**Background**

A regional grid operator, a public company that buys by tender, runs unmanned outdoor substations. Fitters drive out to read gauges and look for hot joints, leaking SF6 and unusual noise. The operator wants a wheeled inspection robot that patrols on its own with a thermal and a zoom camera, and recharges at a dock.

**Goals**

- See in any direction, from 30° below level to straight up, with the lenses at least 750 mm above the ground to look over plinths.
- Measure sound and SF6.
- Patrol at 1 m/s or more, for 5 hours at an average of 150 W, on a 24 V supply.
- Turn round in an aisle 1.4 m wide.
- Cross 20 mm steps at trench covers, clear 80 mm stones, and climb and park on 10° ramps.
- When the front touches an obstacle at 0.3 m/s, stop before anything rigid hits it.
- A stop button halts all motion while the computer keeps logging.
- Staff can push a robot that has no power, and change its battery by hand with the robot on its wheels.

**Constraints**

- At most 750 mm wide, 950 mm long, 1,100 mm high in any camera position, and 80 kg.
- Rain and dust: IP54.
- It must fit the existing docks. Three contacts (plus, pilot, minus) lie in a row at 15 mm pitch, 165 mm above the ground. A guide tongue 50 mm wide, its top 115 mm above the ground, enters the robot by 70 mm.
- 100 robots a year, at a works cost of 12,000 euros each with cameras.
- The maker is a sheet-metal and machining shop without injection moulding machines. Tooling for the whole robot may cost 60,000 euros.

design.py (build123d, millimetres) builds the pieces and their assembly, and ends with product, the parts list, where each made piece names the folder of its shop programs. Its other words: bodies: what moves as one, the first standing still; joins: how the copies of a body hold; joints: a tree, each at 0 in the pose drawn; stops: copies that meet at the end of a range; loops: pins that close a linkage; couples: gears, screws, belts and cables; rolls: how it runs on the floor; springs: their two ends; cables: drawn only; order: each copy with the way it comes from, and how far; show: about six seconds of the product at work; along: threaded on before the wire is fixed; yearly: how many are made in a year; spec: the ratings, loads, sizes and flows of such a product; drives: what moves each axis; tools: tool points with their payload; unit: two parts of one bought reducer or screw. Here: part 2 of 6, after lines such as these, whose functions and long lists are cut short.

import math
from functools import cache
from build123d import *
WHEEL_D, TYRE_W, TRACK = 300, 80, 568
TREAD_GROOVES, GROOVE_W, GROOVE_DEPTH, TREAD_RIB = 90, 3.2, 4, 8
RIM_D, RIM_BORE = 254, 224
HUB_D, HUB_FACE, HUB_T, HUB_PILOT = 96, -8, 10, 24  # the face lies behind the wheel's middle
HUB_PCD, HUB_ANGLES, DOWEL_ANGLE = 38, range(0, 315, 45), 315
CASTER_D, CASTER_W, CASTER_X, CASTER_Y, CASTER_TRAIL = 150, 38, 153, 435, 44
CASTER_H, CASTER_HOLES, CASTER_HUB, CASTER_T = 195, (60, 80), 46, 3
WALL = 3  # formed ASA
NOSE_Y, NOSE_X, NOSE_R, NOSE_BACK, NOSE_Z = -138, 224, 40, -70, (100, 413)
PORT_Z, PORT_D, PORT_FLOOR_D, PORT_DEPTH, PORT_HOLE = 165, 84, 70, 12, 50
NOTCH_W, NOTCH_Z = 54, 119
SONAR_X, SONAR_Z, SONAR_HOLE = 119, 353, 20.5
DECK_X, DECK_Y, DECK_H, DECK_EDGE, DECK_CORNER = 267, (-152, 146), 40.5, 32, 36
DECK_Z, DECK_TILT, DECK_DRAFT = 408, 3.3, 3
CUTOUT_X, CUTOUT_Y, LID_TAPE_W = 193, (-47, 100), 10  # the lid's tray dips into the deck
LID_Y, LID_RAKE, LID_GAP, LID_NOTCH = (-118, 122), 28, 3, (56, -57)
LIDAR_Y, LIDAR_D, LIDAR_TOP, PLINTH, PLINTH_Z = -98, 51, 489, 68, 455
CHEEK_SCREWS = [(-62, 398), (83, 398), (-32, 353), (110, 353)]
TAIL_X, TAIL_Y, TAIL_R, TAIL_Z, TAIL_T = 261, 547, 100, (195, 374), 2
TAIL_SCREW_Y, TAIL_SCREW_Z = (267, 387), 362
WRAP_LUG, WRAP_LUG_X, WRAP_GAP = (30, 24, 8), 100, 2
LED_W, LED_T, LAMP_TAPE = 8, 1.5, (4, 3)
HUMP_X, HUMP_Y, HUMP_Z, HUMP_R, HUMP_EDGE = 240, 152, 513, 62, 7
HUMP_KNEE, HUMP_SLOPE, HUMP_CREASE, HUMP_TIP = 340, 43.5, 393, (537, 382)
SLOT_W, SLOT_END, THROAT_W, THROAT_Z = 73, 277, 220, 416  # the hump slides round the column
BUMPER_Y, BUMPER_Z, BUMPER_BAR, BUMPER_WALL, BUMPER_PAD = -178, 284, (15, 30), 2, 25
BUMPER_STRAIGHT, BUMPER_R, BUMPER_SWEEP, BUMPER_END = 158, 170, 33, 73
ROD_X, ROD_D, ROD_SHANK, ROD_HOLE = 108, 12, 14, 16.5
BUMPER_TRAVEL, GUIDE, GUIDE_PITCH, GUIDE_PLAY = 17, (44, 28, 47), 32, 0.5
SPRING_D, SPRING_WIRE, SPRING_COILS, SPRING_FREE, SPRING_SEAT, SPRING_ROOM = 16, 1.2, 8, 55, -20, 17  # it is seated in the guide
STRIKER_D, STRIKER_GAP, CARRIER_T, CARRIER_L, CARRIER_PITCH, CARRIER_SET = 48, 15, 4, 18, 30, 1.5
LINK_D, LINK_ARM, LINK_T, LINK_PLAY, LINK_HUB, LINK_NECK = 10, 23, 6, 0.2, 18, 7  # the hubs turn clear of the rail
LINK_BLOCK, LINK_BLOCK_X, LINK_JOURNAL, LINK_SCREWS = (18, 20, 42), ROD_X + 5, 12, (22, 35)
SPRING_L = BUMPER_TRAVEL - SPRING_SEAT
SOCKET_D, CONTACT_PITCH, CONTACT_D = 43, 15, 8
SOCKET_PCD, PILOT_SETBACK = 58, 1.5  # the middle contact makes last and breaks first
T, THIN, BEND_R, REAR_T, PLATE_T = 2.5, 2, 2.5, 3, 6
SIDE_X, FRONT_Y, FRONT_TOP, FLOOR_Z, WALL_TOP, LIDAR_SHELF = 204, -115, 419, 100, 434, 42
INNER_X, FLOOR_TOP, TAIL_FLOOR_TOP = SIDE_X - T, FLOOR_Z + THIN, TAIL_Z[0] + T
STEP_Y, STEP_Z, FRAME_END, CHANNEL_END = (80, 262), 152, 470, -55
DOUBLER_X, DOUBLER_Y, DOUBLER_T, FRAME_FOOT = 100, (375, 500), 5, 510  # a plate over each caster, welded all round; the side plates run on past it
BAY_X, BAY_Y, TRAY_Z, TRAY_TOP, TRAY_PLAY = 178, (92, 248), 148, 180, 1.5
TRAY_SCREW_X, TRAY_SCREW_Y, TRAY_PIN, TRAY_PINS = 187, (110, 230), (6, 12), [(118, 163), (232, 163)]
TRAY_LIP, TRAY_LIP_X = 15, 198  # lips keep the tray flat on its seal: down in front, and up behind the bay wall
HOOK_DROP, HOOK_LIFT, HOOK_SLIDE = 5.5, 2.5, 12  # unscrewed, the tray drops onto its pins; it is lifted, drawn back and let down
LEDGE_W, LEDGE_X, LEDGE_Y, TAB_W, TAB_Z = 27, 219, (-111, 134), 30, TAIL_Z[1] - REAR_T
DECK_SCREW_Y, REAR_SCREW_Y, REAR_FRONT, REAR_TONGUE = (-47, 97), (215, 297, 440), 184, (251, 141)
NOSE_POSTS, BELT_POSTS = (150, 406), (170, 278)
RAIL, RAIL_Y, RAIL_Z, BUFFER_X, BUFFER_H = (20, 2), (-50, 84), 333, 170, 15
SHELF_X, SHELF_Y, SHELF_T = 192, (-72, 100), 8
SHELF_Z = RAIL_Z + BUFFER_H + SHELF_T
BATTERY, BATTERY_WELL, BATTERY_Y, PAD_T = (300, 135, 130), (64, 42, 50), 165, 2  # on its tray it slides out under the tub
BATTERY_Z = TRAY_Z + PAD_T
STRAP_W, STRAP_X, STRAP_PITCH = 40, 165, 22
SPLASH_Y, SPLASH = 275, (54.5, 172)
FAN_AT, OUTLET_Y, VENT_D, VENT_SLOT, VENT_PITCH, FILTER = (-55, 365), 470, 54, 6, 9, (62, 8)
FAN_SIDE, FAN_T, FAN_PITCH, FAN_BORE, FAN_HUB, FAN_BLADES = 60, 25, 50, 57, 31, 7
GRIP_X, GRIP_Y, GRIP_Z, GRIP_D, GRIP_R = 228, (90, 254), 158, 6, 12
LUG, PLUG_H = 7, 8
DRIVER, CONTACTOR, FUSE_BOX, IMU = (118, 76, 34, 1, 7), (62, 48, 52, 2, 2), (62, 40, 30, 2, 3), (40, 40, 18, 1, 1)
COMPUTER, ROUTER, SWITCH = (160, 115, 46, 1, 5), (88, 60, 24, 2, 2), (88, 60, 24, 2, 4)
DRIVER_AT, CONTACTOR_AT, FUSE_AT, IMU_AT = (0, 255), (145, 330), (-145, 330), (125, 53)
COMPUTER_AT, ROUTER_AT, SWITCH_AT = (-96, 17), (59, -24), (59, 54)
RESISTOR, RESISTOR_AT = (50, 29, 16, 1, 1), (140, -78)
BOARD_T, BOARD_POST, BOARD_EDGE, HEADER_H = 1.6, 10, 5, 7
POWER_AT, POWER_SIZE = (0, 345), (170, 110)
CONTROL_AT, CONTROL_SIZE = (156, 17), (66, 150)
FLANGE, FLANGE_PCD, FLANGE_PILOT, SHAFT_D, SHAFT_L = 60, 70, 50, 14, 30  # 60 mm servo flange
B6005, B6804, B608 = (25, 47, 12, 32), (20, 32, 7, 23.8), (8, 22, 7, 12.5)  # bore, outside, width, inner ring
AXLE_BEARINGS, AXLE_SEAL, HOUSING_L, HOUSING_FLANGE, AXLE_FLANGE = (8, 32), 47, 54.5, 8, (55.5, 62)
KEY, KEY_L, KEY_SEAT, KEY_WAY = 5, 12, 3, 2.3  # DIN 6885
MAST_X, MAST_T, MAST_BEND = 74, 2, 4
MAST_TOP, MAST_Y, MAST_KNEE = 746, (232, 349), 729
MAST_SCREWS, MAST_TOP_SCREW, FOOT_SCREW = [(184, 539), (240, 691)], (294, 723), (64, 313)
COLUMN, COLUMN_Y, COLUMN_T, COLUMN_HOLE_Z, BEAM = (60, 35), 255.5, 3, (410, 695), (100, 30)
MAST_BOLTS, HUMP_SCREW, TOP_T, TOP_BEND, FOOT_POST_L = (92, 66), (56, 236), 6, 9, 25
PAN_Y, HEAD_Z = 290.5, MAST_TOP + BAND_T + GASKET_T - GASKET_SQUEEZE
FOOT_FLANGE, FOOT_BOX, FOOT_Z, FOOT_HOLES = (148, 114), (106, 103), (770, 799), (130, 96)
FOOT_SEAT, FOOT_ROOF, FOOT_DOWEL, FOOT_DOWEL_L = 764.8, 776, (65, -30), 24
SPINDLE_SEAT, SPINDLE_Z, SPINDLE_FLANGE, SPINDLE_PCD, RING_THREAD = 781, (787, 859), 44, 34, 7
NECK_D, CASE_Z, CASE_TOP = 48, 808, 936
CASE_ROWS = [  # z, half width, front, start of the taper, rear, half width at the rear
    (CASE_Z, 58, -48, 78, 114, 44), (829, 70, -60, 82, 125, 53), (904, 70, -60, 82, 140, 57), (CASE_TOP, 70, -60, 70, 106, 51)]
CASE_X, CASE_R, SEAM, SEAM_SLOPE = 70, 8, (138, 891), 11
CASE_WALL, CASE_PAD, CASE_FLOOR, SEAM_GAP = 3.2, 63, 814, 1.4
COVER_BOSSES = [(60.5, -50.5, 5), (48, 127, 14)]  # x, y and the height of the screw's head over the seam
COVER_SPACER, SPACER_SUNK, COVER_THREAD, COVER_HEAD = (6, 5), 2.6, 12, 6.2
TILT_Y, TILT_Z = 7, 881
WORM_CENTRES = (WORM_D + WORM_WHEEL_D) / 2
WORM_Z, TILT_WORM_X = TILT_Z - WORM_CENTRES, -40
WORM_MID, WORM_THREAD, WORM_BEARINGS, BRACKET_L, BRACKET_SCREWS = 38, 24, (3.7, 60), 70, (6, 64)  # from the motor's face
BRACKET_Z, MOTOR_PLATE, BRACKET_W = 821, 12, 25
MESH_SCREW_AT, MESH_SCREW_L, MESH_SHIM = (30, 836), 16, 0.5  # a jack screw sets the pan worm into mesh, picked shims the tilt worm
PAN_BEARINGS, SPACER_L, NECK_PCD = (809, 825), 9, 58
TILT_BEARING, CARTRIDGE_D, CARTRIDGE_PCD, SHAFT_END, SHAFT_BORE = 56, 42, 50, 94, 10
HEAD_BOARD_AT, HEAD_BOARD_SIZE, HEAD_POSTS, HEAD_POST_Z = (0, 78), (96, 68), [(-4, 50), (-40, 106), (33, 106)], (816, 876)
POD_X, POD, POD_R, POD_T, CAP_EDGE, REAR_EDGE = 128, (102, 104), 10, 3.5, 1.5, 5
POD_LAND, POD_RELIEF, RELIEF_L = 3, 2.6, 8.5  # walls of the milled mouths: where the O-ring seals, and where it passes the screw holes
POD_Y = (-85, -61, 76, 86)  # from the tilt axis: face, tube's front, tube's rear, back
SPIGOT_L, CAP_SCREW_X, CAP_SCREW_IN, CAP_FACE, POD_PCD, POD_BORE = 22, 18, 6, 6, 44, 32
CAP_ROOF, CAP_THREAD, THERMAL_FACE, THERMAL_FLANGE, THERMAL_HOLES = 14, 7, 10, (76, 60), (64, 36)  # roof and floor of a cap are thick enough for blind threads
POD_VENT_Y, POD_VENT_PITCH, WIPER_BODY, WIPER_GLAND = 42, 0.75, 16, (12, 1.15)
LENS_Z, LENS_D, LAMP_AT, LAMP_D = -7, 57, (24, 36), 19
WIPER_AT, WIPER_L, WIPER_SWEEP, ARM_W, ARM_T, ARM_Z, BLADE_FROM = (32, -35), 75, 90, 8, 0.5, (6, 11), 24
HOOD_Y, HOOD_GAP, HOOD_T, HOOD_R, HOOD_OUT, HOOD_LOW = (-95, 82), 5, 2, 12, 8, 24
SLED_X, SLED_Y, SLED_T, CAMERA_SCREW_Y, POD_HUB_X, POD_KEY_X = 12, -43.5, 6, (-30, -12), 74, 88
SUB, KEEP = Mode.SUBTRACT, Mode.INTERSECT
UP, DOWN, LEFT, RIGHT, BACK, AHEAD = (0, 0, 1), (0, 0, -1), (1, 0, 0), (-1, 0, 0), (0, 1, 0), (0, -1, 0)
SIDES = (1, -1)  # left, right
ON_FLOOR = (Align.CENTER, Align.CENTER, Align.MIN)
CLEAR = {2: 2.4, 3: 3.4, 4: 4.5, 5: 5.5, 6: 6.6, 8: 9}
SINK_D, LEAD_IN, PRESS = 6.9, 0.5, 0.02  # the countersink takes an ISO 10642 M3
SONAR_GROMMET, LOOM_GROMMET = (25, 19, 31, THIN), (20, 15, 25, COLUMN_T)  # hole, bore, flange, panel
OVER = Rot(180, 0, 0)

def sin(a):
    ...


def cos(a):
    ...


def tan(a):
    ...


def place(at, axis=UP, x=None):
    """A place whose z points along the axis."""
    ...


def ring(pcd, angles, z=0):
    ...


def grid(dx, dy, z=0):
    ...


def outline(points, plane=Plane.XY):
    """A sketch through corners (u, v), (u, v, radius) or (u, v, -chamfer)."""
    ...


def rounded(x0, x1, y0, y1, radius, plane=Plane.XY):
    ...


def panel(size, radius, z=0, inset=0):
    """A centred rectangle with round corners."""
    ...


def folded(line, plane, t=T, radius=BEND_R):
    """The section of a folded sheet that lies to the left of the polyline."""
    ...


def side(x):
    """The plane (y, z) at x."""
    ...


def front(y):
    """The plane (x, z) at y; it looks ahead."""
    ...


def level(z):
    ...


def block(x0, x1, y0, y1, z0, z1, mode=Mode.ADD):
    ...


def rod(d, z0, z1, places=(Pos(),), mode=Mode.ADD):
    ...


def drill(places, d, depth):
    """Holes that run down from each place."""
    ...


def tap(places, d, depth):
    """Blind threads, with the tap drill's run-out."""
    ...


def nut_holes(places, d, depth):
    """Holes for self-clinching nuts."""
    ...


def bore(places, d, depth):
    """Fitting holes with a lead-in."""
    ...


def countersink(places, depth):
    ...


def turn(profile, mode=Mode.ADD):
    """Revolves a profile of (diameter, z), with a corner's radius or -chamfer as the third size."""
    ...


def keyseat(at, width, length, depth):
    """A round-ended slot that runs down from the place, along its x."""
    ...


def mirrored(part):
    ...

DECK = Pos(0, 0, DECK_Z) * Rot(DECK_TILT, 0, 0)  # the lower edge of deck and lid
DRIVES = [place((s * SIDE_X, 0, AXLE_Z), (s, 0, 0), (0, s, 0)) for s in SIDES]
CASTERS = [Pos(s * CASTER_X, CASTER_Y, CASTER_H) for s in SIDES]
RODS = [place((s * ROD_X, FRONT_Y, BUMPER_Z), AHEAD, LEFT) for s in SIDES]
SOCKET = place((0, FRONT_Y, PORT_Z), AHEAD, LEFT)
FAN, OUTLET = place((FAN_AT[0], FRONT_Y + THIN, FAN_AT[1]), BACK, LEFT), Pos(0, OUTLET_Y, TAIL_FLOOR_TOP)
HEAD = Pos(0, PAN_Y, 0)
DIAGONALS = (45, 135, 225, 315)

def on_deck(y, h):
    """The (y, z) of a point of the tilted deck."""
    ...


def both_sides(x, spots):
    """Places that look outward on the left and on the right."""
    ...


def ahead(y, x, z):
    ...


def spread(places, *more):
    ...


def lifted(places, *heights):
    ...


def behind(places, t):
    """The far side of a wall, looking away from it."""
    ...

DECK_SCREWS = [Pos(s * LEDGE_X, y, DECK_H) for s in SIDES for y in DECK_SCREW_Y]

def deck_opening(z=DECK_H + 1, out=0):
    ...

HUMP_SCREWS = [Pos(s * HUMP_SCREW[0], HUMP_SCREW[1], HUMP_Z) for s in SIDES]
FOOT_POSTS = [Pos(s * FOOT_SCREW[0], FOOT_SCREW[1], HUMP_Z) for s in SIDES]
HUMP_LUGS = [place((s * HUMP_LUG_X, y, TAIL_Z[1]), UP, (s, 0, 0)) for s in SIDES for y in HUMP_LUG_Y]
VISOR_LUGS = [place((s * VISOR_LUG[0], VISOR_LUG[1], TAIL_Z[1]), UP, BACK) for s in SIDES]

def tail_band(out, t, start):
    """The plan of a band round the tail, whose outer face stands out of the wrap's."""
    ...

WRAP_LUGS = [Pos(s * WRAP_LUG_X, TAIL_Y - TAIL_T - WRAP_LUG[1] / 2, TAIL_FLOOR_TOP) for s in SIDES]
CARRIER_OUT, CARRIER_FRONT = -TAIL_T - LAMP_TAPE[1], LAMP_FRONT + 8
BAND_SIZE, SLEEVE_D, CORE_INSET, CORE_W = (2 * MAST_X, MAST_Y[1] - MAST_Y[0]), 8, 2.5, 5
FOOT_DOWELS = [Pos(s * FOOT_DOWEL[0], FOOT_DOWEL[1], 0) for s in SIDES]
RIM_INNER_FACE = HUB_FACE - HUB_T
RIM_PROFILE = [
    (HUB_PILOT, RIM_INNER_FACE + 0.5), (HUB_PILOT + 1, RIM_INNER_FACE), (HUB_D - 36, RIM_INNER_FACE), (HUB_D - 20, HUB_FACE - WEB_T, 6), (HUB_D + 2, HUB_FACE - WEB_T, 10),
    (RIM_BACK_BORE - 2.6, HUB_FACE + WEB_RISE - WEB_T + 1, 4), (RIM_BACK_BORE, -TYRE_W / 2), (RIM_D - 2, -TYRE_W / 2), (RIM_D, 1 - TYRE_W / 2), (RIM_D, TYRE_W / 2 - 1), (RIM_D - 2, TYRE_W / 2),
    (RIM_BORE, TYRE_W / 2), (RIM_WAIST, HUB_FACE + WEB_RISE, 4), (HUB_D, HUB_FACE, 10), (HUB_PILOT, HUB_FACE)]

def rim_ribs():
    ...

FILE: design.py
def drill_point(d, depth):
    with BuildPart(mode=Mode.PRIVATE) as hole:
        turn([(0, 0), (d, 0), (d, depth), (0, depth + 0.3 * d)])
    return hole.part


def make_rim():
    with BuildPart() as rim:
        turn(RIM_PROFILE)
        add(rim_ribs())
        drill(ring(HUB_PCD, HUB_ANGLES, HUB_FACE), CLEAR[4], HUB_T + 1)
        drill(ring(HUB_PCD, HUB_ANGLES, HUB_FACE), 7.5, 4)
        with Locations(*ring(HUB_PCD, [DOWEL_ANGLE], RIM_INNER_FACE)):  # for the dowel
            add(drill_point(4.1, 6), mode=SUB)
    return rim.part


def make_tyre():
    half, bore = TYRE_W / 2, RIM_D + 0.1
    with BuildPart() as tyre:
        turn([(bore, -half), (WHEEL_D - 3, -half, 3), (WHEEL_D, -half / 2), (WHEEL_D, half / 2), (WHEEL_D - 3, half, 3), (bore, half)])
        grooves = [Rot(0, 0, (k + (s > 0) / 2) * 360 / TREAD_GROOVES) * Pos(WHEEL_D / 2, 0, s * (half + TREAD_RIB) / 2) for s in SIDES for k in range(TREAD_GROOVES)]
        with Locations(*[g * Pos(0, 0, math.copysign(1, g.position.Z)) for g in grooves]):
            Box(2 * GROOVE_DEPTH, GROOVE_W, half + 2, mode=SUB)
    return tyre.part


# ================================================================ bumper
def bumper_line(y):
    """A face of the bumper, from its left end to its right."""
    radius = BUMPER_R + BUMPER_Y - y
    knee = BUMPER_STRAIGHT + radius * tan(BUMPER_SWEEP / 2)
    run = radius * tan(BUMPER_SWEEP / 2) + BUMPER_END
    x, end = knee + run * cos(BUMPER_SWEEP), y + run * sin(BUMPER_SWEEP)
    return [(x, end, 0), (knee, y, 0), (-knee, y, 0), (-x, end, 0)], radius


def bumper_sweep(section, y):
    points, radius = bumper_line(y)
    with BuildLine() as path:
        FilletPolyline(*points, radius=radius)
    start = Plane(points[0], x_dir=(sin(BUMPER_SWEEP), -cos(BUMPER_SWEEP), 0), z_dir=(-cos(BUMPER_SWEEP), -sin(BUMPER_SWEEP), 0))
    sweep(start * section, path.wire())


BAR_BORES = ahead(BUMPER_Y - BUMPER_BAR[0], ROD_X, 0)
BAR_SCREWS = [place((s * ROD_X, BUMPER_Y - BUMPER_BAR[0] / 2, -BUMPER_BAR[1] / 2), DOWN) for s in SIDES]


def make_bumper_bar():
    with BuildPart() as bar:
        bumper_sweep(panel(BUMPER_BAR, 3) - panel(BUMPER_BAR, 3 - BUMPER_WALL, 0, BUMPER_WALL), BUMPER_Y - BUMPER_BAR[0] / 2)
        drill(BAR_BORES, ROD_D, BUMPER_BAR[0])
        drill(BAR_SCREWS, CLEAR[4], BUMPER_BAR[1] / 2)
    return bar.part


def make_bumper_pad():
    half = BUMPER_BAR[1] / 2 - 0.5
    with BuildPart() as pad:
        bumper_sweep(outline([(0, -half), (BUMPER_PAD, -half, half - 1), (BUMPER_PAD, half, half - 1), (0, half)]), BUMPER_Y - BUMPER_BAR[0])
    return pad.part


# ================================================================ head: foot, case and pods
def case_plan(z, t):
    """The case's outline at a height, inset by t square to its sloping faces."""
    k = max(0, min(len(CASE_ROWS) - 2, sum(z > row[0] for row in CASE_ROWS) - 1))
    low, high = CASE_ROWS[k], CASE_ROWS[k + 1]
    x, y0, y1, y2, x2 = (a + (b - a) * (z - low[0]) / (high[0] - low[0]) for a, b in zip(low[1:], high[1:]))
    flank, back = (t * 1.15 if k == 0 else t), (t if k == 1 else t * 1.15)
    left = [(x - flank, y0 + flank, CASE_R - flank), (x - flank, y1, 40 - flank), (x2 - back, y2 - back, CASE_R - back)]
    return outline(left + [(-u, v, r) for u, v, r in left[::-1]], level(z))


@cache
def case_body(t):
    heights = [CASE_Z + t * 1.25, CASE_ROWS[1][0] + t / 3, CASE_ROWS[2][0] - t / 3, CASE_TOP - t]
    with BuildPart() as body:
        loft([case_plan(z, t) for z in heights], ruled=True)
        fillet(body.edges().group_by(Axis.Z)[-1], 1 if t else 3.5)
        if t:
            fillet(body.edges().group_by(Axis.Z)[0], 2)
    return body.part


SEAM_PLANE = Plane((0, *SEAM), x_dir=LEFT, z_dir=(0, sin(SEAM_SLOPE), cos(SEAM_SLOPE)))
SEAM_FACE = (2 * CASE_X, 206)
SEAM_MID = SEAM_PLANE.location * Pos(0, 2 - SEAM_FACE[1] / 2, 0)
COVER_SEATS = [SEAM_PLANE.location * Pos(s * x, (y - SEAM[0]) / cos(SEAM_SLOPE), 0) for x, y, _ in COVER_BOSSES for s in SIDES]
COVER_SCREWS = [seat * Pos(0, 0, COVER_BOSSES[k // 2][2]) for k, seat in enumerate(COVER_SEATS)]
MESH_SCREW = place((CASE_X, *MESH_SCREW_AT), LEFT)
CARTRIDGES = [place((s * CASE_X, TILT_Y, TILT_Z), (s, 0, 0), (0, s, 0)) for s in SIDES]
WORM_DRIVES = [place((WORM_CENTRES, WORM_MID, WORM_Z), AHEAD, LEFT), place((TILT_WORM_X, TILT_Y + WORM_MID, WORM_Z), AHEAD, LEFT)]  # pan, tilt
BRACKET_FEET = [Pos(d.position.X, d.position.Y - y, 0) for d in WORM_DRIVES for y in BRACKET_SCREWS]
BRACKET_SEATS = lifted(BRACKET_FEET[:2], BRACKET_Z) + lifted(BRACKET_FEET[2:], BRACKET_Z - MESH_SHIM)
NECK_ANGLES = (20, 90, 180, 270)
POST_FEET = [Pos(x, y, 0) for x, y in HEAD_POSTS]


def corner_plans():
    """The four corners that are filled for the cover's screws."""
    (x0, y0, _), (x1, y1, _) = COVER_BOSSES
    return [rounded(*sorted((s * (x - 5), s * (CASE_X + 10))), *ys, 4.5) for x, ys in ((x0, (y0 - 20, y0 + 5)), (x1, (y1 - 6, y1 + 25))) for s in SIDES]


def corner_bosses():
    for plan in corner_plans():
        extrude(Pos(0, 0, CASE_Z) * plan, CASE_TOP - CASE_Z, dir=UP)


@cache
def case_casting(stock=0):
    """The head case with its pads and bosses, before the holes."""
    with BuildPart() as pads:
        corner_bosses()
        for s in SIDES:
            block(s * CASE_PAD, s * CASE_X, TILT_Y - 28, TILT_Y + 28, CASE_Z, CASE_TOP)
        rod(NECK_PCD + 14, CASE_Z, CASE_FLOOR + stock)
        rod(12, -12, stock, BRACKET_SEATS)
        rod(9, CASE_Z, HEAD_POST_Z[0] + stock, POST_FEET)
    with BuildPart() as case:
        add(case_body(0))
        add(case_body(CASE_WALL) - pads.part, mode=SUB)
        split(bisect_by=SEAM_PLANE.offset(stock), keep=Keep.BOTTOM)
    return case.part


def make_head_case():
    with BuildPart() as case:
        add(case_casting())
        bore([Pos(0, 0, CASE_FLOOR)], NECK_D, 10)
        drill(ring(NECK_PCD, NECK_ANGLES, CASE_FLOOR), CLEAR[4], 10)
        drill(BRACKET_SEATS, CLEAR[4], 15)
        drill([Pos(0, 0, HEAD_POST_Z[0]) * p for p in POST_FEET], 3, 10)
        bore(CARTRIDGES, CARTRIDGE_D, 8)
        drill([c * p for c in CARTRIDGES for p in ring(CARTRIDGE_PCD, DIAGONALS)], 3, 8)
        drill([MESH_SCREW], 4, 8)
        tap(COVER_SEATS, 3, COVER_THREAD)
        drill(COVER_SEATS, COVER_HEAD, SPACER_SUNK)
    return case.part


@cache
def cover_hollow():
    """Draws straight down out of the cover."""
    with BuildPart() as hollow:
        add(case_body(CASE_WALL))
        extrude(case_plan(SEAM[1] - 3, CASE_WALL + 0.1), CASE_TOP - SEAM[1] + 3, dir=UP, mode=KEEP)
    return hollow.part


@cache
def cover_casting(stock=0):
    with BuildPart() as bosses:
        corner_bosses()
    with BuildPart() as cover:
        add(case_body(0))
        add(cover_hollow() - bosses.part, mode=SUB)
        split(bisect_by=SEAM_PLANE.offset(SEAM_GAP - stock), keep=Keep.TOP)
    return cover.part


COVER_FEET, SPACER_RISE = behind(COVER_SEATS, -SEAM_GAP), COVER_SPACER[1] - SPACER_SUNK - SEAM_GAP


def make_head_cover():
    """Four screws, square to the seam, draw it down on spacers that locate it and set the gasket's squeeze."""
    with BuildPart() as cover:
        add(cover_casting())
        drill(COVER_FEET, COVER_HEAD, SPACER_RISE)
        drill(COVER_SCREWS, CLEAR[3], 15)
        rod(COVER_HEAD, 0, 15, COVER_SCREWS, SUB)
    return cover.part


SPINDLE_DOWEL, RING_SCREWS = ring(SPINDLE_PCD, [90], SPINDLE_Z[0]), behind(ring(SPINDLE_PCD, (0, 180), FOOT_ROOF), 0)
FOOT_SOCKETS, SPINDLE_HEADS = behind(FOOT_DOWELS, -HEAD_Z), behind(ring(SPINDLE_PCD, DIAGONALS, FOOT_ROOF), 0)


def make_head_foot():
    with BuildPart() as foot:
        extrude(panel(FOOT_FLANGE, 5, HEAD_Z), FOOT_Z[0] - HEAD_Z)
        extrude(panel(FOOT_BOX, 3, FOOT_Z[0]), FOOT_Z[1] - FOOT_Z[0])
        extrude(panel(FOOT_BOX, 9, HEAD_Z, 4), FOOT_ROOF - HEAD_Z, mode=SUB)
        drill(grid(*FOOT_HOLES, FOOT_Z[0]), CLEAR[5], 12)
        drill(grid(*FOOT_HOLES, FOOT_Z[0]), 10, FOOT_Z[0] - FOOT_SEAT)
        bore([Pos(0, 0, FOOT_Z[1])], SPINDLE_FLANGE, FOOT_Z[1] - SPINDLE_Z[0])
        drill([Pos(0, 0, SPINDLE_Z[0])], 12, 12)
        drill(SPINDLE_HEADS, CLEAR[4], 12)
        drill(SPINDLE_HEADS, 8, SPINDLE_SEAT - FOOT_ROOF)
        drill(SPINDLE_DOWEL, 4 - PRESS, 12)
        tap(RING_SCREWS, 3, RING_THREAD)
        drill(FOOT_SOCKETS, 4.1, 5)
    return foot.part


# A pod is drawn about its own middle at the tilt axis; on the right it lies turned over.
POD_WALL = place((-POD[0] / 2, 0, 0), RIGHT, BACK)
POD_VENT = POD_WALL * Pos(POD_VENT_Y, 0, 0)
CAP_SCREW_Y = (POD_Y[1] + CAP_SCREW_IN, POD_Y[2] - CAP_SCREW_IN)
RELIEF_CONE = (POD_LAND - POD_RELIEF) / tan(30)  # leads the O-ring in


def cap_screws(ys, s):
    return [place((x, y, s * POD[1] / 2), (0, 0, s)) for y in ys for x in (-CAP_SCREW_X, CAP_SCREW_X)]


def pod_plan(y, inset=0, radius=None):
    return Plane(place((0, y, 0), AHEAD, LEFT)) * panel(POD, radius or POD_R - inset, 0, inset)


@cache
def make_pod_tube():
    with BuildPart() as tube:
        extrude(pod_plan(POD_Y[2]) - pod_plan(POD_Y[2], POD_T), POD_Y[2] - POD_Y[1], dir=AHEAD)
        for mouth, way in ((POD_Y[1], 1), (POD_Y[2], -1)):
            steps = [(0, POD_RELIEF), (RELIEF_L, POD_RELIEF), (RELIEF_L + RELIEF_CONE, POD_LAND), (SPIGOT_L + 1, POD_LAND)]
            loft([pod_plan(mouth + way * depth, wall) for depth, wall in steps], ruled=True, mode=SUB)
        drill([POD_WALL], POD_BORE, 4)
        drill([POD_VENT], 6, 4)
        countersink([POD_WALL * p for p in ring(POD_PCD, DIAGONALS)], 4)
        countersink(cap_screws(CAP_SCREW_Y, 1) + cap_screws(CAP_SCREW_Y, -1), 4)
    return tube.part


SPIGOT_INSET, CAP_ROOM, CAP_ROOM_R, RING_AT, RING_W, RING_DEPTH = POD_LAND + 0.15, 9, 8.5, 11, 2, 1.05  # the O-ring lies inboard of the tube's screw holes
STEP_INSET, STEP_L = POD_RELIEF + 0.15, RELIEF_L - 0.3  # the screws bear on this step of the spigot


def cap_room(y):
    return rounded(CAP_ROOM - POD[0] / 2, POD[0] / 2 - CAP_ROOM, CAP_ROOF - POD[1] / 2, POD[1] / 2 - CAP_ROOF, CAP_ROOM_R, front(y))


def cap_threads(y):
    return lifted(cap_screws([y], 1) + cap_screws([y], -1), -STEP_INSET)


def pod_cap(face, joint, wall=CAP_FACE, edge=CAP_EDGE):
    """A cap from its face to its joint with the tube, with spigot, O-ring groove and room inside."""
    way = math.copysign(1, joint - face)
    with BuildPart() as cap:
        extrude(pod_plan(face), abs(joint - face), dir=(0, way, 0))
        chamfer(cap.faces().sort_by(Axis.Y)[0 if way > 0 else -1].edges(), edge)
        extrude(pod_plan(joint, SPIGOT_INSET), SPIGOT_L, dir=(0, way, 0))
        chamfer(cap.faces().sort_by(Axis.Y)[-1 if way > 0 else 0].edges(), LEAD_IN)
        extrude(pod_plan(joint, STEP_INSET), STEP_L, dir=(0, way, 0))
        groove = joint + way * RING_AT
        extrude(pod_plan(groove) - pod_plan(groove, SPIGOT_INSET + RING_DEPTH), RING_W, dir=(0, way, 0), mode=SUB)
        extrude(cap_room(face + way * wall), 50, dir=(0, way, 0), mode=SUB)
        tap(cap_threads(joint + way * CAP_SCREW_IN), 3, CAP_THREAD)
    return cap.part


def on_pod_face(x, z):
    return place((x, POD_Y[0], z), AHEAD, LEFT)


LENS, WIPER = on_pod_face(0, LENS_Z), on_pod_face(*WIPER_AT)
LAMPS = [on_pod_face(s * LAMP_AT[0], LAMP_AT[1]) for s in SIDES]
SLED_Z, LAMP_L, CAP_L = CAP_ROOF - POD[1] / 2, 14, POD_Y[1] - POD_Y[0] + SPIGOT_L
THERMAL_SEAT = behind([LENS], THERMAL_FACE)[0]
THERMAL_SCREWS = spread([THERMAL_SEAT], *grid(*THERMAL_HOLES))
SLED_SCREWS = [place((s * SLED_X, SLED_Y, SPIGOT_INSET - POD[1] / 2), DOWN) for s in SIDES]
CAMERA_SCREWS = [place((0, y, SLED_Z), DOWN) for y in CAMERA_SCREW_Y]


def make_zoom_cap():
    with BuildPart() as cap:
        add(pod_cap(*POD_Y[:2]))
        drill([LENS], LENS_D + 0.2, 3)
        drill([LENS], LENS_D - 7, CAP_FACE + 1)
        drill(LAMPS, LAMP_D + 0.25, 3)
        drill(LAMPS, 12.2, LAMP_L + 1)
        drill([WIPER], 8.2, CAP_FACE)
        drill(behind([WIPER], CAP_L), WIPER_BODY + 1, CAP_L - CAP_FACE)
        drill(behind([WIPER], CAP_FACE), *WIPER_GLAND)  # for the drive's O-ring
        countersink(SLED_SCREWS, CAP_ROOF)
    return cap.part


def make_thermal_cap():
    """The bore alone centres the camera, whose flange is screwed to the inside of the face."""
    with BuildPart() as cap:
        add(pod_cap(*POD_Y[:2], THERMAL_FACE))
        drill([LENS], LENS_D + 0.2, THERMAL_FACE)
        with Locations(THERMAL_SEAT * Pos(0, 0, -1)):  # leads the O-ring in
            Cone(LENS_D / 2 + 0.1, LENS_D / 2 + 1.1, 1, align=ON_FLOOR, mode=SUB)
        tap(THERMAL_SCREWS, 3, 6)
    return cap.part


def make_rear_cap():
    return pod_cap(POD_Y[3], POD_Y[2], edge=REAR_EDGE)


HOOD_TOP = POD[1] / 2 + HOOD_GAP + HOOD_T


@cache
def make_left_hood():
    out = POD[0] / 2 + HOOD_OUT
    with BuildPart() as hood:
        extrude(folded([(out, HOOD_LOW), (out, HOOD_TOP), (-POD[0] / 2, HOOD_TOP)], front(HOOD_Y[1]), HOOD_T, HOOD_R), HOOD_Y[1] - HOOD_Y[0])
        fillet(hood.edges().filter_by(Axis.X).group_by(Axis.Z)[0], 8)
        fillet(hood.edges().filter_by(Axis.Z).group_by(Axis.X)[0], 8)
        drill([p * Pos(0, 0, HOOD_GAP + HOOD_T) for p in cap_screws(CAP_SCREW_Y, 1)], CLEAR[3], 3)
    return hood.part


def make_right_hood():
    return mirrored(make_left_hood())


# ================================================================ frame
UNDERSIDE = [(FRONT_Y + THIN, FLOOR_Z), (STEP_Y[0], FLOOR_Z), (STEP_Y[0], STEP_Z), (STEP_Y[1], STEP_Z), (STEP_Y[1], TAIL_FLOOR_TOP)]
DRIVERS = [place((s * INNER_X, *DRIVER_AT), (-s, 0, 0), BACK) for s in SIDES]
CONTACTOR_ON, FUSE_ON, IMU_ON = Pos(*CONTACTOR_AT, TAIL_FLOOR_TOP), Pos(*FUSE_AT, TAIL_FLOOR_TOP), Pos(*IMU_AT, FLOOR_TOP)
COMPUTER_ON, ROUTER_ON, SWITCH_ON = (Pos(*at, SHELF_Z) for at in (COMPUTER_AT, ROUTER_AT, SWITCH_AT))
RESISTORS = [Pos(s * RESISTOR_AT[0], RESISTOR_AT[1], FLOOR_TOP) for s in SIDES]
BATTERY_ON, LIDAR_ON = Pos(0, BATTERY_Y, BATTERY_Z), Pos(0, LIDAR_Y, FRONT_TOP)
POWER_ON, CONTROL_ON = Pos(*POWER_AT, TAIL_FLOOR_TOP), Pos(*CONTROL_AT, SHELF_Z)
LIDAR_SCREWS = [Pos(s * 31, 0, 0) for s in SIDES]
STRAP_SCREWS = [Pos(0, BATTERY_Y, TRAY_Z) * p for p in grid(2 * STRAP_X, STRAP_PITCH)]
REAR_SCREWS = [Pos(s * LEDGE_X, y, TAB_Z) for s in SIDES for y in REAR_SCREW_Y]
CASTER_BOLTS = [c * p for c in CASTERS for p in grid(*CASTER_HOLES)]
BUFFERS = [Pos(s * BUFFER_X, y, RAIL_Z) for s in SIDES for y in RAIL_Y]
GUIDE_SCREWS = [Pos(s * GUIDE_PITCH / 2, 0, 0) for s in SIDES]

COLUMN_FOOT = Pos(0, COLUMN_Y, TAIL_Z[1])
SIDE_THREADS = [[place((s * SIDE_X, *at), (s, 0, 0)) for at in (*CHEEK_SCREWS, *[(y, TAIL_SCREW_Z) for y in TAIL_SCREW_Y])] for s in SIDES]
WALL_THREADS = [SOCKET * p for p in ring(SOCKET_PCD, DIAGONALS)] + ahead(FRONT_Y, *NOSE_POSTS) + ahead(FRONT_Y, *BELT_POSTS)
GUIDE_THREADS, FAN_THREADS = spread(RODS, *GUIDE_SCREWS), spread([FAN], *grid(FAN_PITCH, FAN_PITCH))
TRAY_POSTS = [Pos(s * TRAY_SCREW_X, y, STEP_Z + THIN) for s in SIDES for y in TRAY_SCREW_Y]
TRAY_HALF = SIDE_X + TRAY_PLAY + REAR_T


def lugs(unit, on=Pos()):
    """The two screw places of a boxed unit."""
    return [on * Pos(s * (unit[0] / 2 + LUG), 0, 0) for s in SIDES]


def board_posts(size, on=Pos()):
    return [on * p for p in grid(size[0] - 2 * BOARD_EDGE, size[1] - 2 * BOARD_EDGE)]


BELLY_STUDS = [p for unit, on in ((IMU, IMU_ON), *[(RESISTOR, at) for at in RESISTORS]) for p in lugs(unit, on)]


def vent(at, t):
    """Slots too narrow for a finger, in a circle."""
    for y in (k * VENT_PITCH for k in range(-2, 3)):
        keyseat(at * Pos(0, y, 0), VENT_SLOT, round(2 * math.sqrt((VENT_D / 2 - VENT_SLOT / 2) ** 2 - y**2) + VENT_SLOT), t)


def ledge(top):
    """The section of a ledge that is folded outward from the side plate."""
    return [(INNER_X + LEDGE_W, top), (INNER_X, top), (INNER_X, top - 15)]


@cache
def make_left_side_plate():
    ledge_h = DECK_H - WALL
    edge = ledge_h - T - BEND_R - 1
    corners = [(*p, BEND_R + THIN if k != 1 else BEND_R) for k, p in enumerate(UNDERSIDE[1:4])]
    top = [(FRAME_END, TAB_Z - 1, 5), (on_deck(LEDGE_Y[1], edge)[0], TAB_Z - 1, 8), on_deck(LEDGE_Y[1], edge), on_deck(LEDGE_Y[0] + 1, edge), (FRONT_Y + THIN, WALL_TOP - 4)]
    with BuildPart() as plate:
        extrude(outline([UNDERSIDE[0], *corners, UNDERSIDE[4], (FRAME_FOOT, TAIL_FLOOR_TOP), (FRAME_FOOT, TAIL_FLOOR_TOP + 30, 5), *top], side(INNER_X)), T, dir=LEFT)
        extrude(DECK * folded(ledge(ledge_h), front(LEDGE_Y[1] - 1)), LEDGE_Y[1] - LEDGE_Y[0] - 3, dir=(0, -cos(DECK_TILT), -sin(DECK_TILT)))
        for y in REAR_SCREW_Y:
            block(INNER_X, SIDE_X, y - TAB_W / 2 - 3, y + TAB_W / 2 + 3, TAB_Z - 7, TAB_Z, SUB)
            extrude(folded(ledge(TAB_Z), front(y)), TAB_W / 2, both=True)
        drill(DRIVES[:1], FLANGE_PILOT + 0.3, T)
        drill([DRIVES[0] * p for p in ring(FLANGE_PCD, DIAGONALS)], CLEAR[5], T)
        nut_holes(SIDE_THREADS[0] + lugs(DRIVER, DRIVERS[0]), 4, T)
        drill([DECK * p * Pos(0, 0, -WALL) for p in DECK_SCREWS[:2]], CLEAR[4], T)
        nut_holes(REAR_SCREWS[:3], 6, T)
        drill(both_sides(SIDE_X, TRAY_PINS)[:2], TRAY_PIN[0] + 0.2, T)
    return plate.part


def make_right_side_plate():
    return mirrored(make_left_side_plate())


def make_belly_pan():
    with BuildPart() as pan:
        extrude(folded([*UNDERSIDE[:3], (BAY_Y[0], STEP_Z)], side(0), THIN), INNER_X, both=True)
        block(-NOTCH_W / 2, NOTCH_W / 2, FRONT_Y, CHANNEL_END, FLOOR_Z, FLOOR_TOP, SUB)
        drill(BELLY_STUDS, 4, THIN)
    return pan.part


def make_bay_wall():
    with BuildPart() as wall:
        extrude(folded([(BAY_Y[1], STEP_Z), *UNDERSIDE[3:]], side(0), THIN), INNER_X, both=True)
        for s in SIDES:  # ledges for the tray's seal and screws
            block(s * BAY_X, s * INNER_X, *BAY_Y, STEP_Z, STEP_Z + THIN)
        nut_holes(TRAY_POSTS, 6, THIN)
    return wall.part


def tray_hook(y, z):
    """The slot for a pin: down from the flange's edge, under a barb, and up into a pocket."""
    r, way_in, top = TRAY_PIN[0] / 2, y - HOOK_SLIDE, TRAY_TOP + 1
    floor, barb, pocket = z - r - 1, z + r + HOOK_DROP - HOOK_LIFT, z + r + HOOK_DROP
    return outline([(way_in - r - 4, top), (way_in - r - 1, pocket), (way_in - r - 1, floor, 2), (y + r + 0.5, floor, 2), (y + r + 0.5, pocket, 2), (y - r - 0.5, pocket, 2), (y - r - 0.5, barb), (way_in + r + 1, barb), (way_in + r + 1, top)], side(0))


def make_battery_tray():
    """Closes the bay from below. It is hooked on four pins with the battery on it, and then screwed up against its seal."""
    x, low, fore, aft = TRAY_HALF, TRAY_Z - REAR_T, STEP_Y[0] + 1, STEP_Y[1] + TRAY_PLAY + REAR_T
    with BuildPart() as tray:
        extrude(folded([(-x, TRAY_TOP), (-x, low), (x, low), (x, TRAY_TOP)], front(STEP_Y[1]), REAR_T, REAR_T), STEP_Y[1] - fore)
        fillet(tray.edges().filter_by(Axis.X).group_by(Axis.Z)[-1], 6)
        block(-TRAY_LIP_X, TRAY_LIP_X, fore, aft, low, TRAY_Z, SUB)
        extrude(folded([(fore + REAR_T, TRAY_Z - TRAY_LIP), (fore + REAR_T, low), (aft, low), (aft, low + TRAY_LIP)], side(0), REAR_T, REAR_T), TRAY_LIP_X, both=True)
        for at in (Pos(s * (TRAY_LIP_X + REAR_T / 2), y, TRAY_Z) for s in SIDES for y in (fore, aft)):  # bend reliefs
            keyseat(at * Rot(0, 0, 90), REAR_T, 5 * REAR_T, REAR_T)
        for pin in TRAY_PINS:
            extrude(tray_hook(*pin), x, both=True, mode=SUB)
        drill(lifted(TRAY_POSTS, TRAY_Z - STEP_Z - THIN), 7, REAR_T)
        drill(STRAP_SCREWS, CLEAR[4], REAR_T)
    return tray.part


GRIP_L, GRIP_OUT = GRIP_Y[1] - GRIP_Y[0], GRIP_X - TRAY_HALF


def make_tray_grip():
    with BuildPart() as grip:
        with BuildLine() as path:
            FilletPolyline((0, -GRIP_L / 2), (GRIP_OUT, -GRIP_L / 2), (GRIP_OUT, GRIP_L / 2), (0, GRIP_L / 2), radius=GRIP_R)
        with BuildSketch(Plane((0, -GRIP_L / 2, 0), z_dir=LEFT)):
            Circle(GRIP_D / 2)
        sweep(path=path.wire())
    return grip.part


def make_front_wall():
    with BuildPart() as wall:
        block(-SIDE_X, SIDE_X, FRONT_Y, FRONT_Y + THIN, FLOOR_Z, WALL_TOP)
        block(-LIDAR_SHELF - THIN, LIDAR_SHELF + THIN, FRONT_Y, FRONT_Y + THIN, NOSE_Z[1], WALL_TOP, SUB)
        extrude(folded([(LIDAR_Y + 25, FRONT_TOP), (FRONT_Y, FRONT_TOP), (FRONT_Y, NOSE_Z[1] - 5)], side(0), THIN), LIDAR_SHELF, both=True)
        extrude(outline([(-NOTCH_W / 2, 0), (NOTCH_W / 2, 0), (NOTCH_W / 2, NOTCH_Z, BEND_R), (-NOTCH_W / 2, NOTCH_Z, BEND_R)], front(FRONT_Y)), 5, both=True, mode=SUB)
        drill([SOCKET], SOCKET_D + 0.5, THIN)
        drill(RODS, SPRING_ROOM, THIN)
        drill(ahead(FRONT_Y, SONAR_X, SONAR_Z), SONAR_GROMMET[0], THIN)
        nut_holes(WALL_THREADS + GUIDE_THREADS + FAN_THREADS, 4, THIN)
        vent(FAN, THIN)
        nut_holes([LIDAR_ON * p for p in LIDAR_SCREWS], 3, THIN)
    return wall.part


def make_dock_channel():
    """Closes the notch that takes the dock's guide tongue."""
    half, top, end = NOTCH_W / 2 + THIN, NOTCH_Z + THIN, CHANNEL_END + THIN
    with BuildPart() as channel:
        extrude(folded([(half, FLOOR_TOP), (half, top), (-half, top), (-half, FLOOR_TOP)], front(CHANNEL_END - BEND_R - 1), THIN), CHANNEL_END - BEND_R - 1 - FRONT_Y - THIN, dir=AHEAD)
        extrude(folded([(end, FLOOR_TOP), (end, top), (end - 15, top)], side(0), THIN), NOTCH_W / 2 - BEND_R - 1, both=True)
    return channel.part


def tail_plan(start, z, gap=0.5):
    """The room inside the tail wrap."""
    x, y, radius = (size - TAIL_T - gap for size in (TAIL_X, TAIL_Y, TAIL_R))
    return outline([(-x, start, 3), (x, start, 3), (x, y, radius), (-x, y, radius)], level(z))


def make_tail_floor():
    with BuildPart() as floor:
        extrude(tail_plan(STEP_Y[1], TAIL_Z[0]), T, dir=UP)
        drill([p * Pos(0, 0, T) for p in CASTER_BOLTS], CLEAR[8], T)
        nut_holes(board_posts(POWER_SIZE, POWER_ON), 3, T)
        drill(lugs(CONTACTOR, CONTACTOR_ON) + lugs(FUSE_BOX, FUSE_ON), 4, T)
        drill(WRAP_LUGS, CLEAR[4], T)
        vent(OUTLET, T)  # it drains the tail too
    return floor.part


def make_caster_doubler():
    """Takes the caster's bolts, and leads their load to the side plate."""
    with BuildPart() as plate:
        x0, x1, (y0, y1) = DOUBLER_X - CASTER_X, INNER_X - CASTER_X, (y - CASTER_Y for y in DOUBLER_Y)
        extrude(outline([(x0, y0, 15), (x1, y0), (x1, y1), (x0, y1, 15)]), DOUBLER_T, dir=UP)
        drill(grid(*CASTER_HOLES, DOUBLER_T), CLEAR[8], DOUBLER_T)
    return plate.part


def make_splash_wall():
    """Keeps the wheel's spray out of the tail."""
    with BuildPart() as wall:
        extrude(outline([(0, 0), (SPLASH[0], 0), (*SPLASH, -4), (0, SPLASH[1])]), THIN, dir=UP)
    return wall.part


LINK_Y = FRONT_Y + THIN + GUIDE[2] + REAR_T + (STRIKER_GAP + BUMPER_TRAVEL) / 2  # over the middle of the strikers' stroke
LINK_HOLES = [Pos(s * (LINK_BLOCK_X + x), LINK_Y - RAIL_Y[0], 0) for s in SIDES for x in LINK_SCREWS]
RAIL_HOLES = [Pos(s * BUFFER_X, 0, 0) for s in SIDES] + LINK_HOLES


def make_rail():
    w, t = RAIL
    with BuildPart() as rail:
        extrude(outline([(-w / 2, 0), (w / 2, 0), (w / 2, -t), (t - w / 2, -t), (t - w / 2, -w), (-w / 2, -w)], side(0)), INNER_X, both=True)
        drill(RAIL_HOLES, CLEAR[4], t)
    return rail.part


def make_shelf():
    with BuildPart() as shelf:
        extrude(rounded(-SHELF_X, SHELF_X, *SHELF_Y, 8, level(SHELF_Z)), SHELF_T, dir=DOWN)
        drill([p * Pos(0, 0, BUFFER_H + SHELF_T) for p in BUFFERS], CLEAR[4], SHELF_T)
        drill(lugs(COMPUTER, COMPUTER_ON) + lugs(ROUTER, ROUTER_ON) + lugs(SWITCH, SWITCH_ON), 4, SHELF_T)
        drill(board_posts(CONTROL_SIZE, CONTROL_ON), 3, SHELF_T)
    return shelf.part


def make_battery_pad():
    with BuildPart() as pad:
        extrude(panel(BATTERY, 6, 0, 4), -PAD_T)
    return pad.part


def make_battery_strap():
    x, top, foot = BATTERY[0] / 2 - THIN + 0.3, BATTERY[2] - THIN, -PAD_T
    with BuildPart() as strap:
        extrude(folded([(-STRAP_X - 9, foot), (-x, foot), (-x, top), (x, top), (x, foot), (STRAP_X + 9, foot)], Plane.XZ, THIN), STRAP_W / 2, both=True)
        nut_holes(grid(2 * STRAP_X, STRAP_PITCH, foot + THIN), 4, THIN)
    return strap.part


# ================================================================ mast frame
def make_rear_deck():
    with BuildPart() as deck:
        extrude(tail_plan(REAR_FRONT, TAB_Z, WRAP_GAP), REAR_T, dir=UP)
        extrude(rounded(-REAR_TONGUE[0], REAR_TONGUE[0], REAR_TONGUE[1], REAR_FRONT + 10, 3, level(TAB_Z)), REAR_T, dir=UP)
        extrude(rounded(-185, 185, COLUMN_Y + BEAM[0] / 2 + 10, FRAME_END + 20, 30, level(TAB_Z)), REAR_T, dir=UP, mode=SUB)
        drill([p * Pos(0, 0, REAR_T) for p in REAR_SCREWS], CLEAR[6], REAR_T)
        drill([COLUMN_FOOT * p for p in grid(*MAST_BOLTS)], CLEAR[8], REAR_T)
        drill(HUMP_LUGS + VISOR_LUGS, CLEAR[5], REAR_T)
    return deck.part


def make_mast_beam():
    with BuildPart() as beam:
        block(5 - INNER_X, INNER_X - 5, -BEAM[0] / 2, BEAM[0] / 2, -BEAM[1], 0)
        block(-INNER_X, INNER_X, REAR_T - BEAM[0] / 2, BEAM[0] / 2 - REAR_T, -BEAM[1], -REAR_T, SUB)
        drill(grid(*MAST_BOLTS), CLEAR[8], REAR_T)
    return beam.part


def make_mast_base():
    with BuildPart() as base:
        extrude(panel(MAST_BOLTS, 8, 0, -14), PLATE_T)
        drill(grid(*MAST_BOLTS, PLATE_T), CLEAR[8], PLATE_T)
    return base.part


COLUMN_Z = (TAIL_Z[1] + PLATE_T, MAST_TOP - TOP_T)
LOOM_HOLES = [place((0, s * COLUMN[1] / 2, z), (0, s, 0)) for s, z in ((-1, COLUMN_HOLE_Z[0]), (1, COLUMN_HOLE_Z[0]), (1, COLUMN_HOLE_Z[1]))]


def make_mast_column():
    with BuildPart() as column:
        extrude(panel(COLUMN, 3.5, COLUMN_Z[0]) - panel(COLUMN, 0.5, COLUMN_Z[0], COLUMN_T), COLUMN_Z[1] - COLUMN_Z[0], dir=UP)
        drill(LOOM_HOLES, LOOM_GROMMET[0], COLUMN_T + 1)
    return column.part


def make_hump_seat():
    with BuildPart() as seat:
        extrude(rounded(-MAST_X, MAST_X, COLUMN_Y - 30, FOOT_SCREW[1] + 7, 6, level(HUMP_Z - WALL)), PLATE_T, dir=DOWN)
        extrude(Pos(0, COLUMN_Y, 0) * panel(COLUMN, 3.5, HUMP_Z, -0.05), -15, mode=SUB)
        drill(HUMP_SCREWS + FOOT_POSTS, 4, WALL + PLATE_T)
    return seat.part


def make_mast_top():
    x, (y, z) = MAST_X - MAST_T, MAST_TOP_SCREW
    with BuildPart() as top:
        extrude(rounded(0.5 - x, x - 0.5, MAST_Y[0] + MAST_T + 0.5, MAST_Y[1] - MAST_T - 0.5, 3, level(MAST_TOP)), TOP_T, dir=DOWN)
        for s in SIDES:
            block(s * (x - TOP_T - TOP_BEND - 2), s * x, y - TAB_W / 2 - TOP_T, y + TAB_W / 2 + TOP_T, z, MAST_TOP, SUB)
        extrude(folded([(x, z - 9), (x, MAST_TOP), (-x, MAST_TOP), (-x, z - 9)], front(y), TOP_T, TOP_BEND), TAB_W / 2, both=True)
        drill([HEAD * p for p in grid(*FOOT_HOLES, MAST_TOP)], 5, TOP_T)
        drill([HEAD * Pos(0, 0, MAST_TOP)], 34, TOP_T)
        drill(lifted(spread([HEAD], *FOOT_DOWELS), MAST_TOP), 4 - PRESS, TOP_T)
        drill(both_sides(x, [MAST_TOP_SCREW]), 4, TOP_T)
    return top.part


def make_band_sleeve():
    """Takes the clamping force of a head screw past the band and its gasket."""
    return sleeve(CLEAR[5], SLEEVE_D, HEAD_Z - MAST_TOP)


# ================================================================ seals of closed-cell foam, drawn before they are squeezed by a third
def foam(sketch, t):
    with BuildPart() as seal:
        extrude(sketch, t, dir=UP)
    return seal.part


TRAY_SEAL_T, HUMP_SEAL_T, LIDAR_SEAL_T, EDGE_SEAL_T, TAPE_T, COVER_GASKET_T = 6, 3, 4, 8, (3, 4), 2


def make_tray_seal():
    return foam(rounded(-SIDE_X + 1, SIDE_X - 1, STEP_Y[0] + 4, STEP_Y[1] - 4, 3) - rounded(-TRAY_SCREW_X - 7, TRAY_SCREW_X + 7, *BAY_Y, 3), TRAY_SEAL_T)


def make_hump_seal():
    def edge(inset):
        x, y0, y1, radius = REAR_TONGUE[0] - inset, REAR_TONGUE[1] + 2 + inset, HUMP_TIP[0] + 1 - inset, TAIL_R - 9 - inset
        return outline([(-x, y0, 3), (x, y0, 3), (x, y1, radius), (-x, y1, radius)])

    return foam(edge(0) - edge(8) - rounded(-THROAT_W / 2, THROAT_W / 2, 0, REAR_FRONT, 1), HUMP_SEAL_T)  # the throat joins two dry rooms


def make_lid_tape():
    """Bonded on both sides and not squeezed: deck and lid lift off as one cover."""
    return foam(deck_opening(0, LID_TAPE_W) - deck_opening(0), LID_GAP)


def make_lidar_seal():
    return sleeve(LIDAR_D - 3, LIDAR_D + 9, LIDAR_SEAL_T)


def make_front_seal():
    """Stuck behind the front wall's top, from the lidar to the side plate; the deck squeezes the 7.5 that stand free to 5. x across, y up."""
    top, dome, base, step = WALL_TOP + 7.5, PLINTH_Z - WALL - LIDAR_SEAL_T, FRONT_TOP + 17, LIDAR_SHELF + 10
    return foam(outline([(26.5, FRONT_TOP), (LIDAR_SHELF, FRONT_TOP), (LIDAR_SHELF, NOSE_Z[1] - 5), (step, NOSE_Z[1] - 5), (step, WALL_TOP - 10), (INNER_X, WALL_TOP - 10), (INNER_X, top), (35, top), (33, dome), (22.5, dome), (22.5, base), (26.5, base)]), EDGE_SEAL_T)


def make_corner_seal():
    """Stuck inside the side plate's rear edge; hump and deck squeeze the 12 that stand free to 9. x rearward, y up."""
    return foam(outline([(122, TAIL_Z[1]), (143.5, TAIL_Z[1]), (143.5, TAIL_Z[1] + 2.5), (149, TAIL_Z[1] + 2.5), (151, THROAT_Z), (145, THROAT_Z), (142.5, 453), (122, 452)]), EDGE_SEAL_T)


def make_wrap_tape():
    return foam(tail_band(-TAIL_T, TAPE_T[0], REAR_FRONT + 4), 6)


def make_lamp_tape():
    return foam(tail_band(-TAIL_T, LAMP_TAPE[1], CARRIER_FRONT), LAMP_TAPE[0])


def make_deck_tape():
    return foam(panel((2 * SIDE_X + 50, 10), 0.5), TAPE_T[1])


def make_cover_gasket():
    """Lies on the head case's seam, and round the spacers."""
    def edge(inset):
        left = [(CASE_X - inset, (CASE_ROWS[2][2] - SEAM[0] + inset) / cos(SEAM_SLOPE), CASE_R - inset), (CASE_X - inset, (CASE_ROWS[2][3] - SEAM[0]) / cos(SEAM_SLOPE), 40 - inset), (CASE_ROWS[2][5] - 1 - inset, -1 - inset, CASE_R - inset)]
        return outline(left + [(-u, v, r) for u, v, r in left[::-1]])

    seats = [SEAM_PLANE.location.inverse() * seat for seat in COVER_SEATS]
    with BuildSketch() as shape:
        add(edge(0.1) - edge(CASE_WALL))
        for seat in seats:
            x, y, _ = seat.position
            add(rounded(*sorted((x - math.copysign(5, x), x + math.copysign(25, x))), *((y - 6, y + 25) if y > -50 else (y - 25, y + 5)), 4.5) & edge(0.1))
        with Locations(*seats):
            Circle(COVER_SPACER[0] / 2, mode=SUB)
    return foam(shape.sketch, COVER_GASKET_T)


# ================================================================ bumper slides and charging socket
ROD_BACK, ROD_FRONT, ROD_THREAD = -THIN - GUIDE[2], FRONT_Y - BUMPER_Y + BUMPER_BAR[0] - 0.2, 13
ROD_SCREW = place((0, -ROD_D / 2, FRONT_Y - BUMPER_Y + BUMPER_BAR[0] / 2), AHEAD)
PLUNGER, CARRIER_THREAD = 8, 7  # each switch is slid on its carrier until the striker holds it 0.4 past its switching point; the bumper's first millimetre lets it go
CARRIER_ON_GUIDE = Plane((0, GUIDE[1] / 2, ROD_BACK + PLUNGER), x_dir=LEFT, z_dir=BACK).location
SWITCH_SCREWS, CARRIER_SCREWS = [Pos(s * 4.75, 0, 0) for s in SIDES], [Pos(s * CARRIER_PITCH / 2, -3, 0) for s in SIDES]
LINK = place((0, LINK_Y, RAIL_Z - RAIL[1] - LINK_BLOCK[1] / 2), LEFT, BACK)
LINK_SWING, LINK_END = math.degrees(math.asin(BUMPER_TRAVEL / 2 / LINK_ARM)), LINK_BLOCK_X + LINK_JOURNAL - 0.3
LINK_LEVERS = [LINK * Rot(0, 0, -LINK_SWING) * Pos(0, 0, s * ROD_X) for s in SIDES]
LINK_THREADS = [place((0, LINK_BLOCK[1] / 2, z), BACK) for z in LINK_SCREWS]


def make_bumper_rod():
    d, collar, shoulder = ROD_D - 0.1, BUMPER_TRAVEL + 3, FRONT_Y - BUMPER_Y
    with BuildPart() as slide:
        turn([(0, ROD_BACK), (d, ROD_BACK, -0.5), (d, BUMPER_TRAVEL), (22, BUMPER_TRAVEL, -0.3), (22, collar, -0.3), (ROD_SHANK, collar), (ROD_SHANK, shoulder), (d, shoulder), (d, ROD_FRONT, -0.3), (0, ROD_FRONT)])
        tap([Pos(0, 0, ROD_BACK) * OVER], 6, ROD_THREAD)
        drill([ROD_SCREW], 4, ROD_D)
    return slide.part


GUIDE_BORES = [Pos(s * GUIDE_PLAY / 2, 0, SPRING_SEAT) for s in SIDES]


def make_bumper_guide():
    """Its bore is wider than high, for the scatter in the pitch of the rods."""
    with BuildPart() as guide:
        block(-GUIDE[0] / 2, GUIDE[0] / 2, -GUIDE[1] / 2, GUIDE[1] / 2, ROD_BACK, -THIN)
        bore([Pos(0, 0, -THIN)], SPRING_ROOM, -THIN - SPRING_SEAT)
        drill(GUIDE_BORES, ROD_D, GUIDE[2])
        backs = [p * Pos(0, 0, ROD_BACK) * OVER for p in GUIDE_SCREWS]
        drill(backs, CLEAR[4], GUIDE[2])
        drill(backs, 8, 6)
        tap(spread([CARRIER_ON_GUIDE], *CARRIER_SCREWS), 4, CARRIER_THREAD)
    return guide.part


def make_switch_carrier():
    with BuildPart() as carrier:
        extrude(Pos(0, CARRIER_SCREWS[0].position.Y, 0) * panel((GUIDE[0], CARRIER_L), 2), CARRIER_T)
        for at in lifted(CARRIER_SCREWS, CARRIER_T):
            keyseat(at * Rot(0, 0, 90), CLEAR[4], CLEAR[4] + 2 * CARRIER_SET, CARRIER_T)
        drill(lifted(SWITCH_SCREWS, CARRIER_T), 2, CARRIER_T)
    return carrier.part


def make_striker():
    """Two on each rod, with a spacer between them, make the groove for the link's lever."""
    with BuildPart() as disc:
        rod(STRIKER_D, -REAR_T, 0)
        drill([Pos()], CLEAR[6], REAR_T)
    return disc.part


def make_link_shaft():
    with BuildPart() as shaft:
        rod(LINK_D, -LINK_END, LINK_END)
    return shaft.part


def make_link_lever():
    with BuildSketch() as shape:
        Circle(LINK_HUB / 2)
        Rectangle(LINK_NECK, LINK_ARM, align=(Align.CENTER, Align.MAX))
        with Locations((0, -LINK_ARM)):
            Circle((STRIKER_GAP - LINK_PLAY) / 2)
        fillet(shape.vertices().filter_by(lambda v: abs(abs(v.X) - LINK_NECK / 2) < 0.01), 2)
        Circle(LINK_D / 2 + 0.05, mode=SUB)
    with BuildPart() as lever:
        extrude(shape.sketch, LINK_T / 2, both=True)
    return lever.part


def make_link_block():
    """Carries an end of the link's shaft in its blind bore."""
    with BuildPart() as bearing:
        Box(*LINK_BLOCK, align=ON_FLOOR)
        bore([OVER], LINK_D + 0.1, LINK_JOURNAL)
        tap(LINK_THREADS, 4, 12)
    return bearing.part


def make_bumper_spring():
    with BuildPart() as spring:
        rod(SPRING_D, 0, SPRING_L)
        drill([Pos(0, 0, SPRING_L)], SPRING_D - 2 * SPRING_WIRE, SPRING_L)
    return spring.part


SOCKET_FACE, SOCKET_FLANGE, CONTACT_SEAT = FRONT_Y - NOSE_Y - PORT_DEPTH + 4, 5, 7
CONTACTS = [Pos(k * CONTACT_PITCH, 0, 0) for k in (1, 0, -1)]  # minus, pilot, plus
CONTACT_SEATS = [p * Pos(0, 0, CONTACT_SEAT - PILOT_SETBACK * (k == 1)) for k, p in enumerate(CONTACTS)]


def make_charging_socket():
    with BuildPart() as socket:
        turn([(0, -SOCKET_FLANGE), (SOCKET_D, -SOCKET_FLANGE, -0.5), (SOCKET_D, 0), (72, 0), (72, SOCKET_FLANGE, -0.5), (SOCKET_D, SOCKET_FLANGE), (SOCKET_D, SOCKET_FACE, -1), (0, SOCKET_FACE)])
        drill(ring(SOCKET_PCD, DIAGONALS, SOCKET_FLANGE), CLEAR[4], SOCKET_FLANGE)
        rod(CONTACT_D, 0, SOCKET_FACE, CONTACT_SEATS, SUB)
        drill(CONTACT_SEATS, 5.1, 20)
    return socket.part


CONTACT_L, THIN_NUT, WAVE_T = 24, 2.5, 0.5


def make_charging_contact():
    """Its head is pressed into the socket. The lead's lug lies between two nuts, so that no plastic is in its clamp."""
    with BuildPart() as contact:
        turn([(0, -CONTACT_L), (5, -CONTACT_L, -0.6), (5, 0), (CONTACT_D + 0.08, 0, -0.3), (CONTACT_D + 0.08, 4, -0.8), (0, 4)])
    return contact.part


# ================================================================ wheel drive
AXLE_SHOULDER, AXLE_END, AXLE_NOSE = AXLE_BEARINGS[1] + B6005[2], 3, TRACK / 2 - SIDE_X + HUB_FACE
AXLE_SPACER = AXLE_BEARINGS[1] - AXLE_BEARINGS[0] - B6005[2]
WHEEL_THREADS, DOWEL_HOLE = ring(HUB_PCD, HUB_ANGLES, AXLE_FLANGE[1]), ring(HUB_PCD, [DOWEL_ANGLE], AXLE_FLANGE[1])


def keyway(radius, z0, z1):
    block(0, radius + KEY_WAY, -KEY / 2, KEY / 2, z0, z1, SUB)
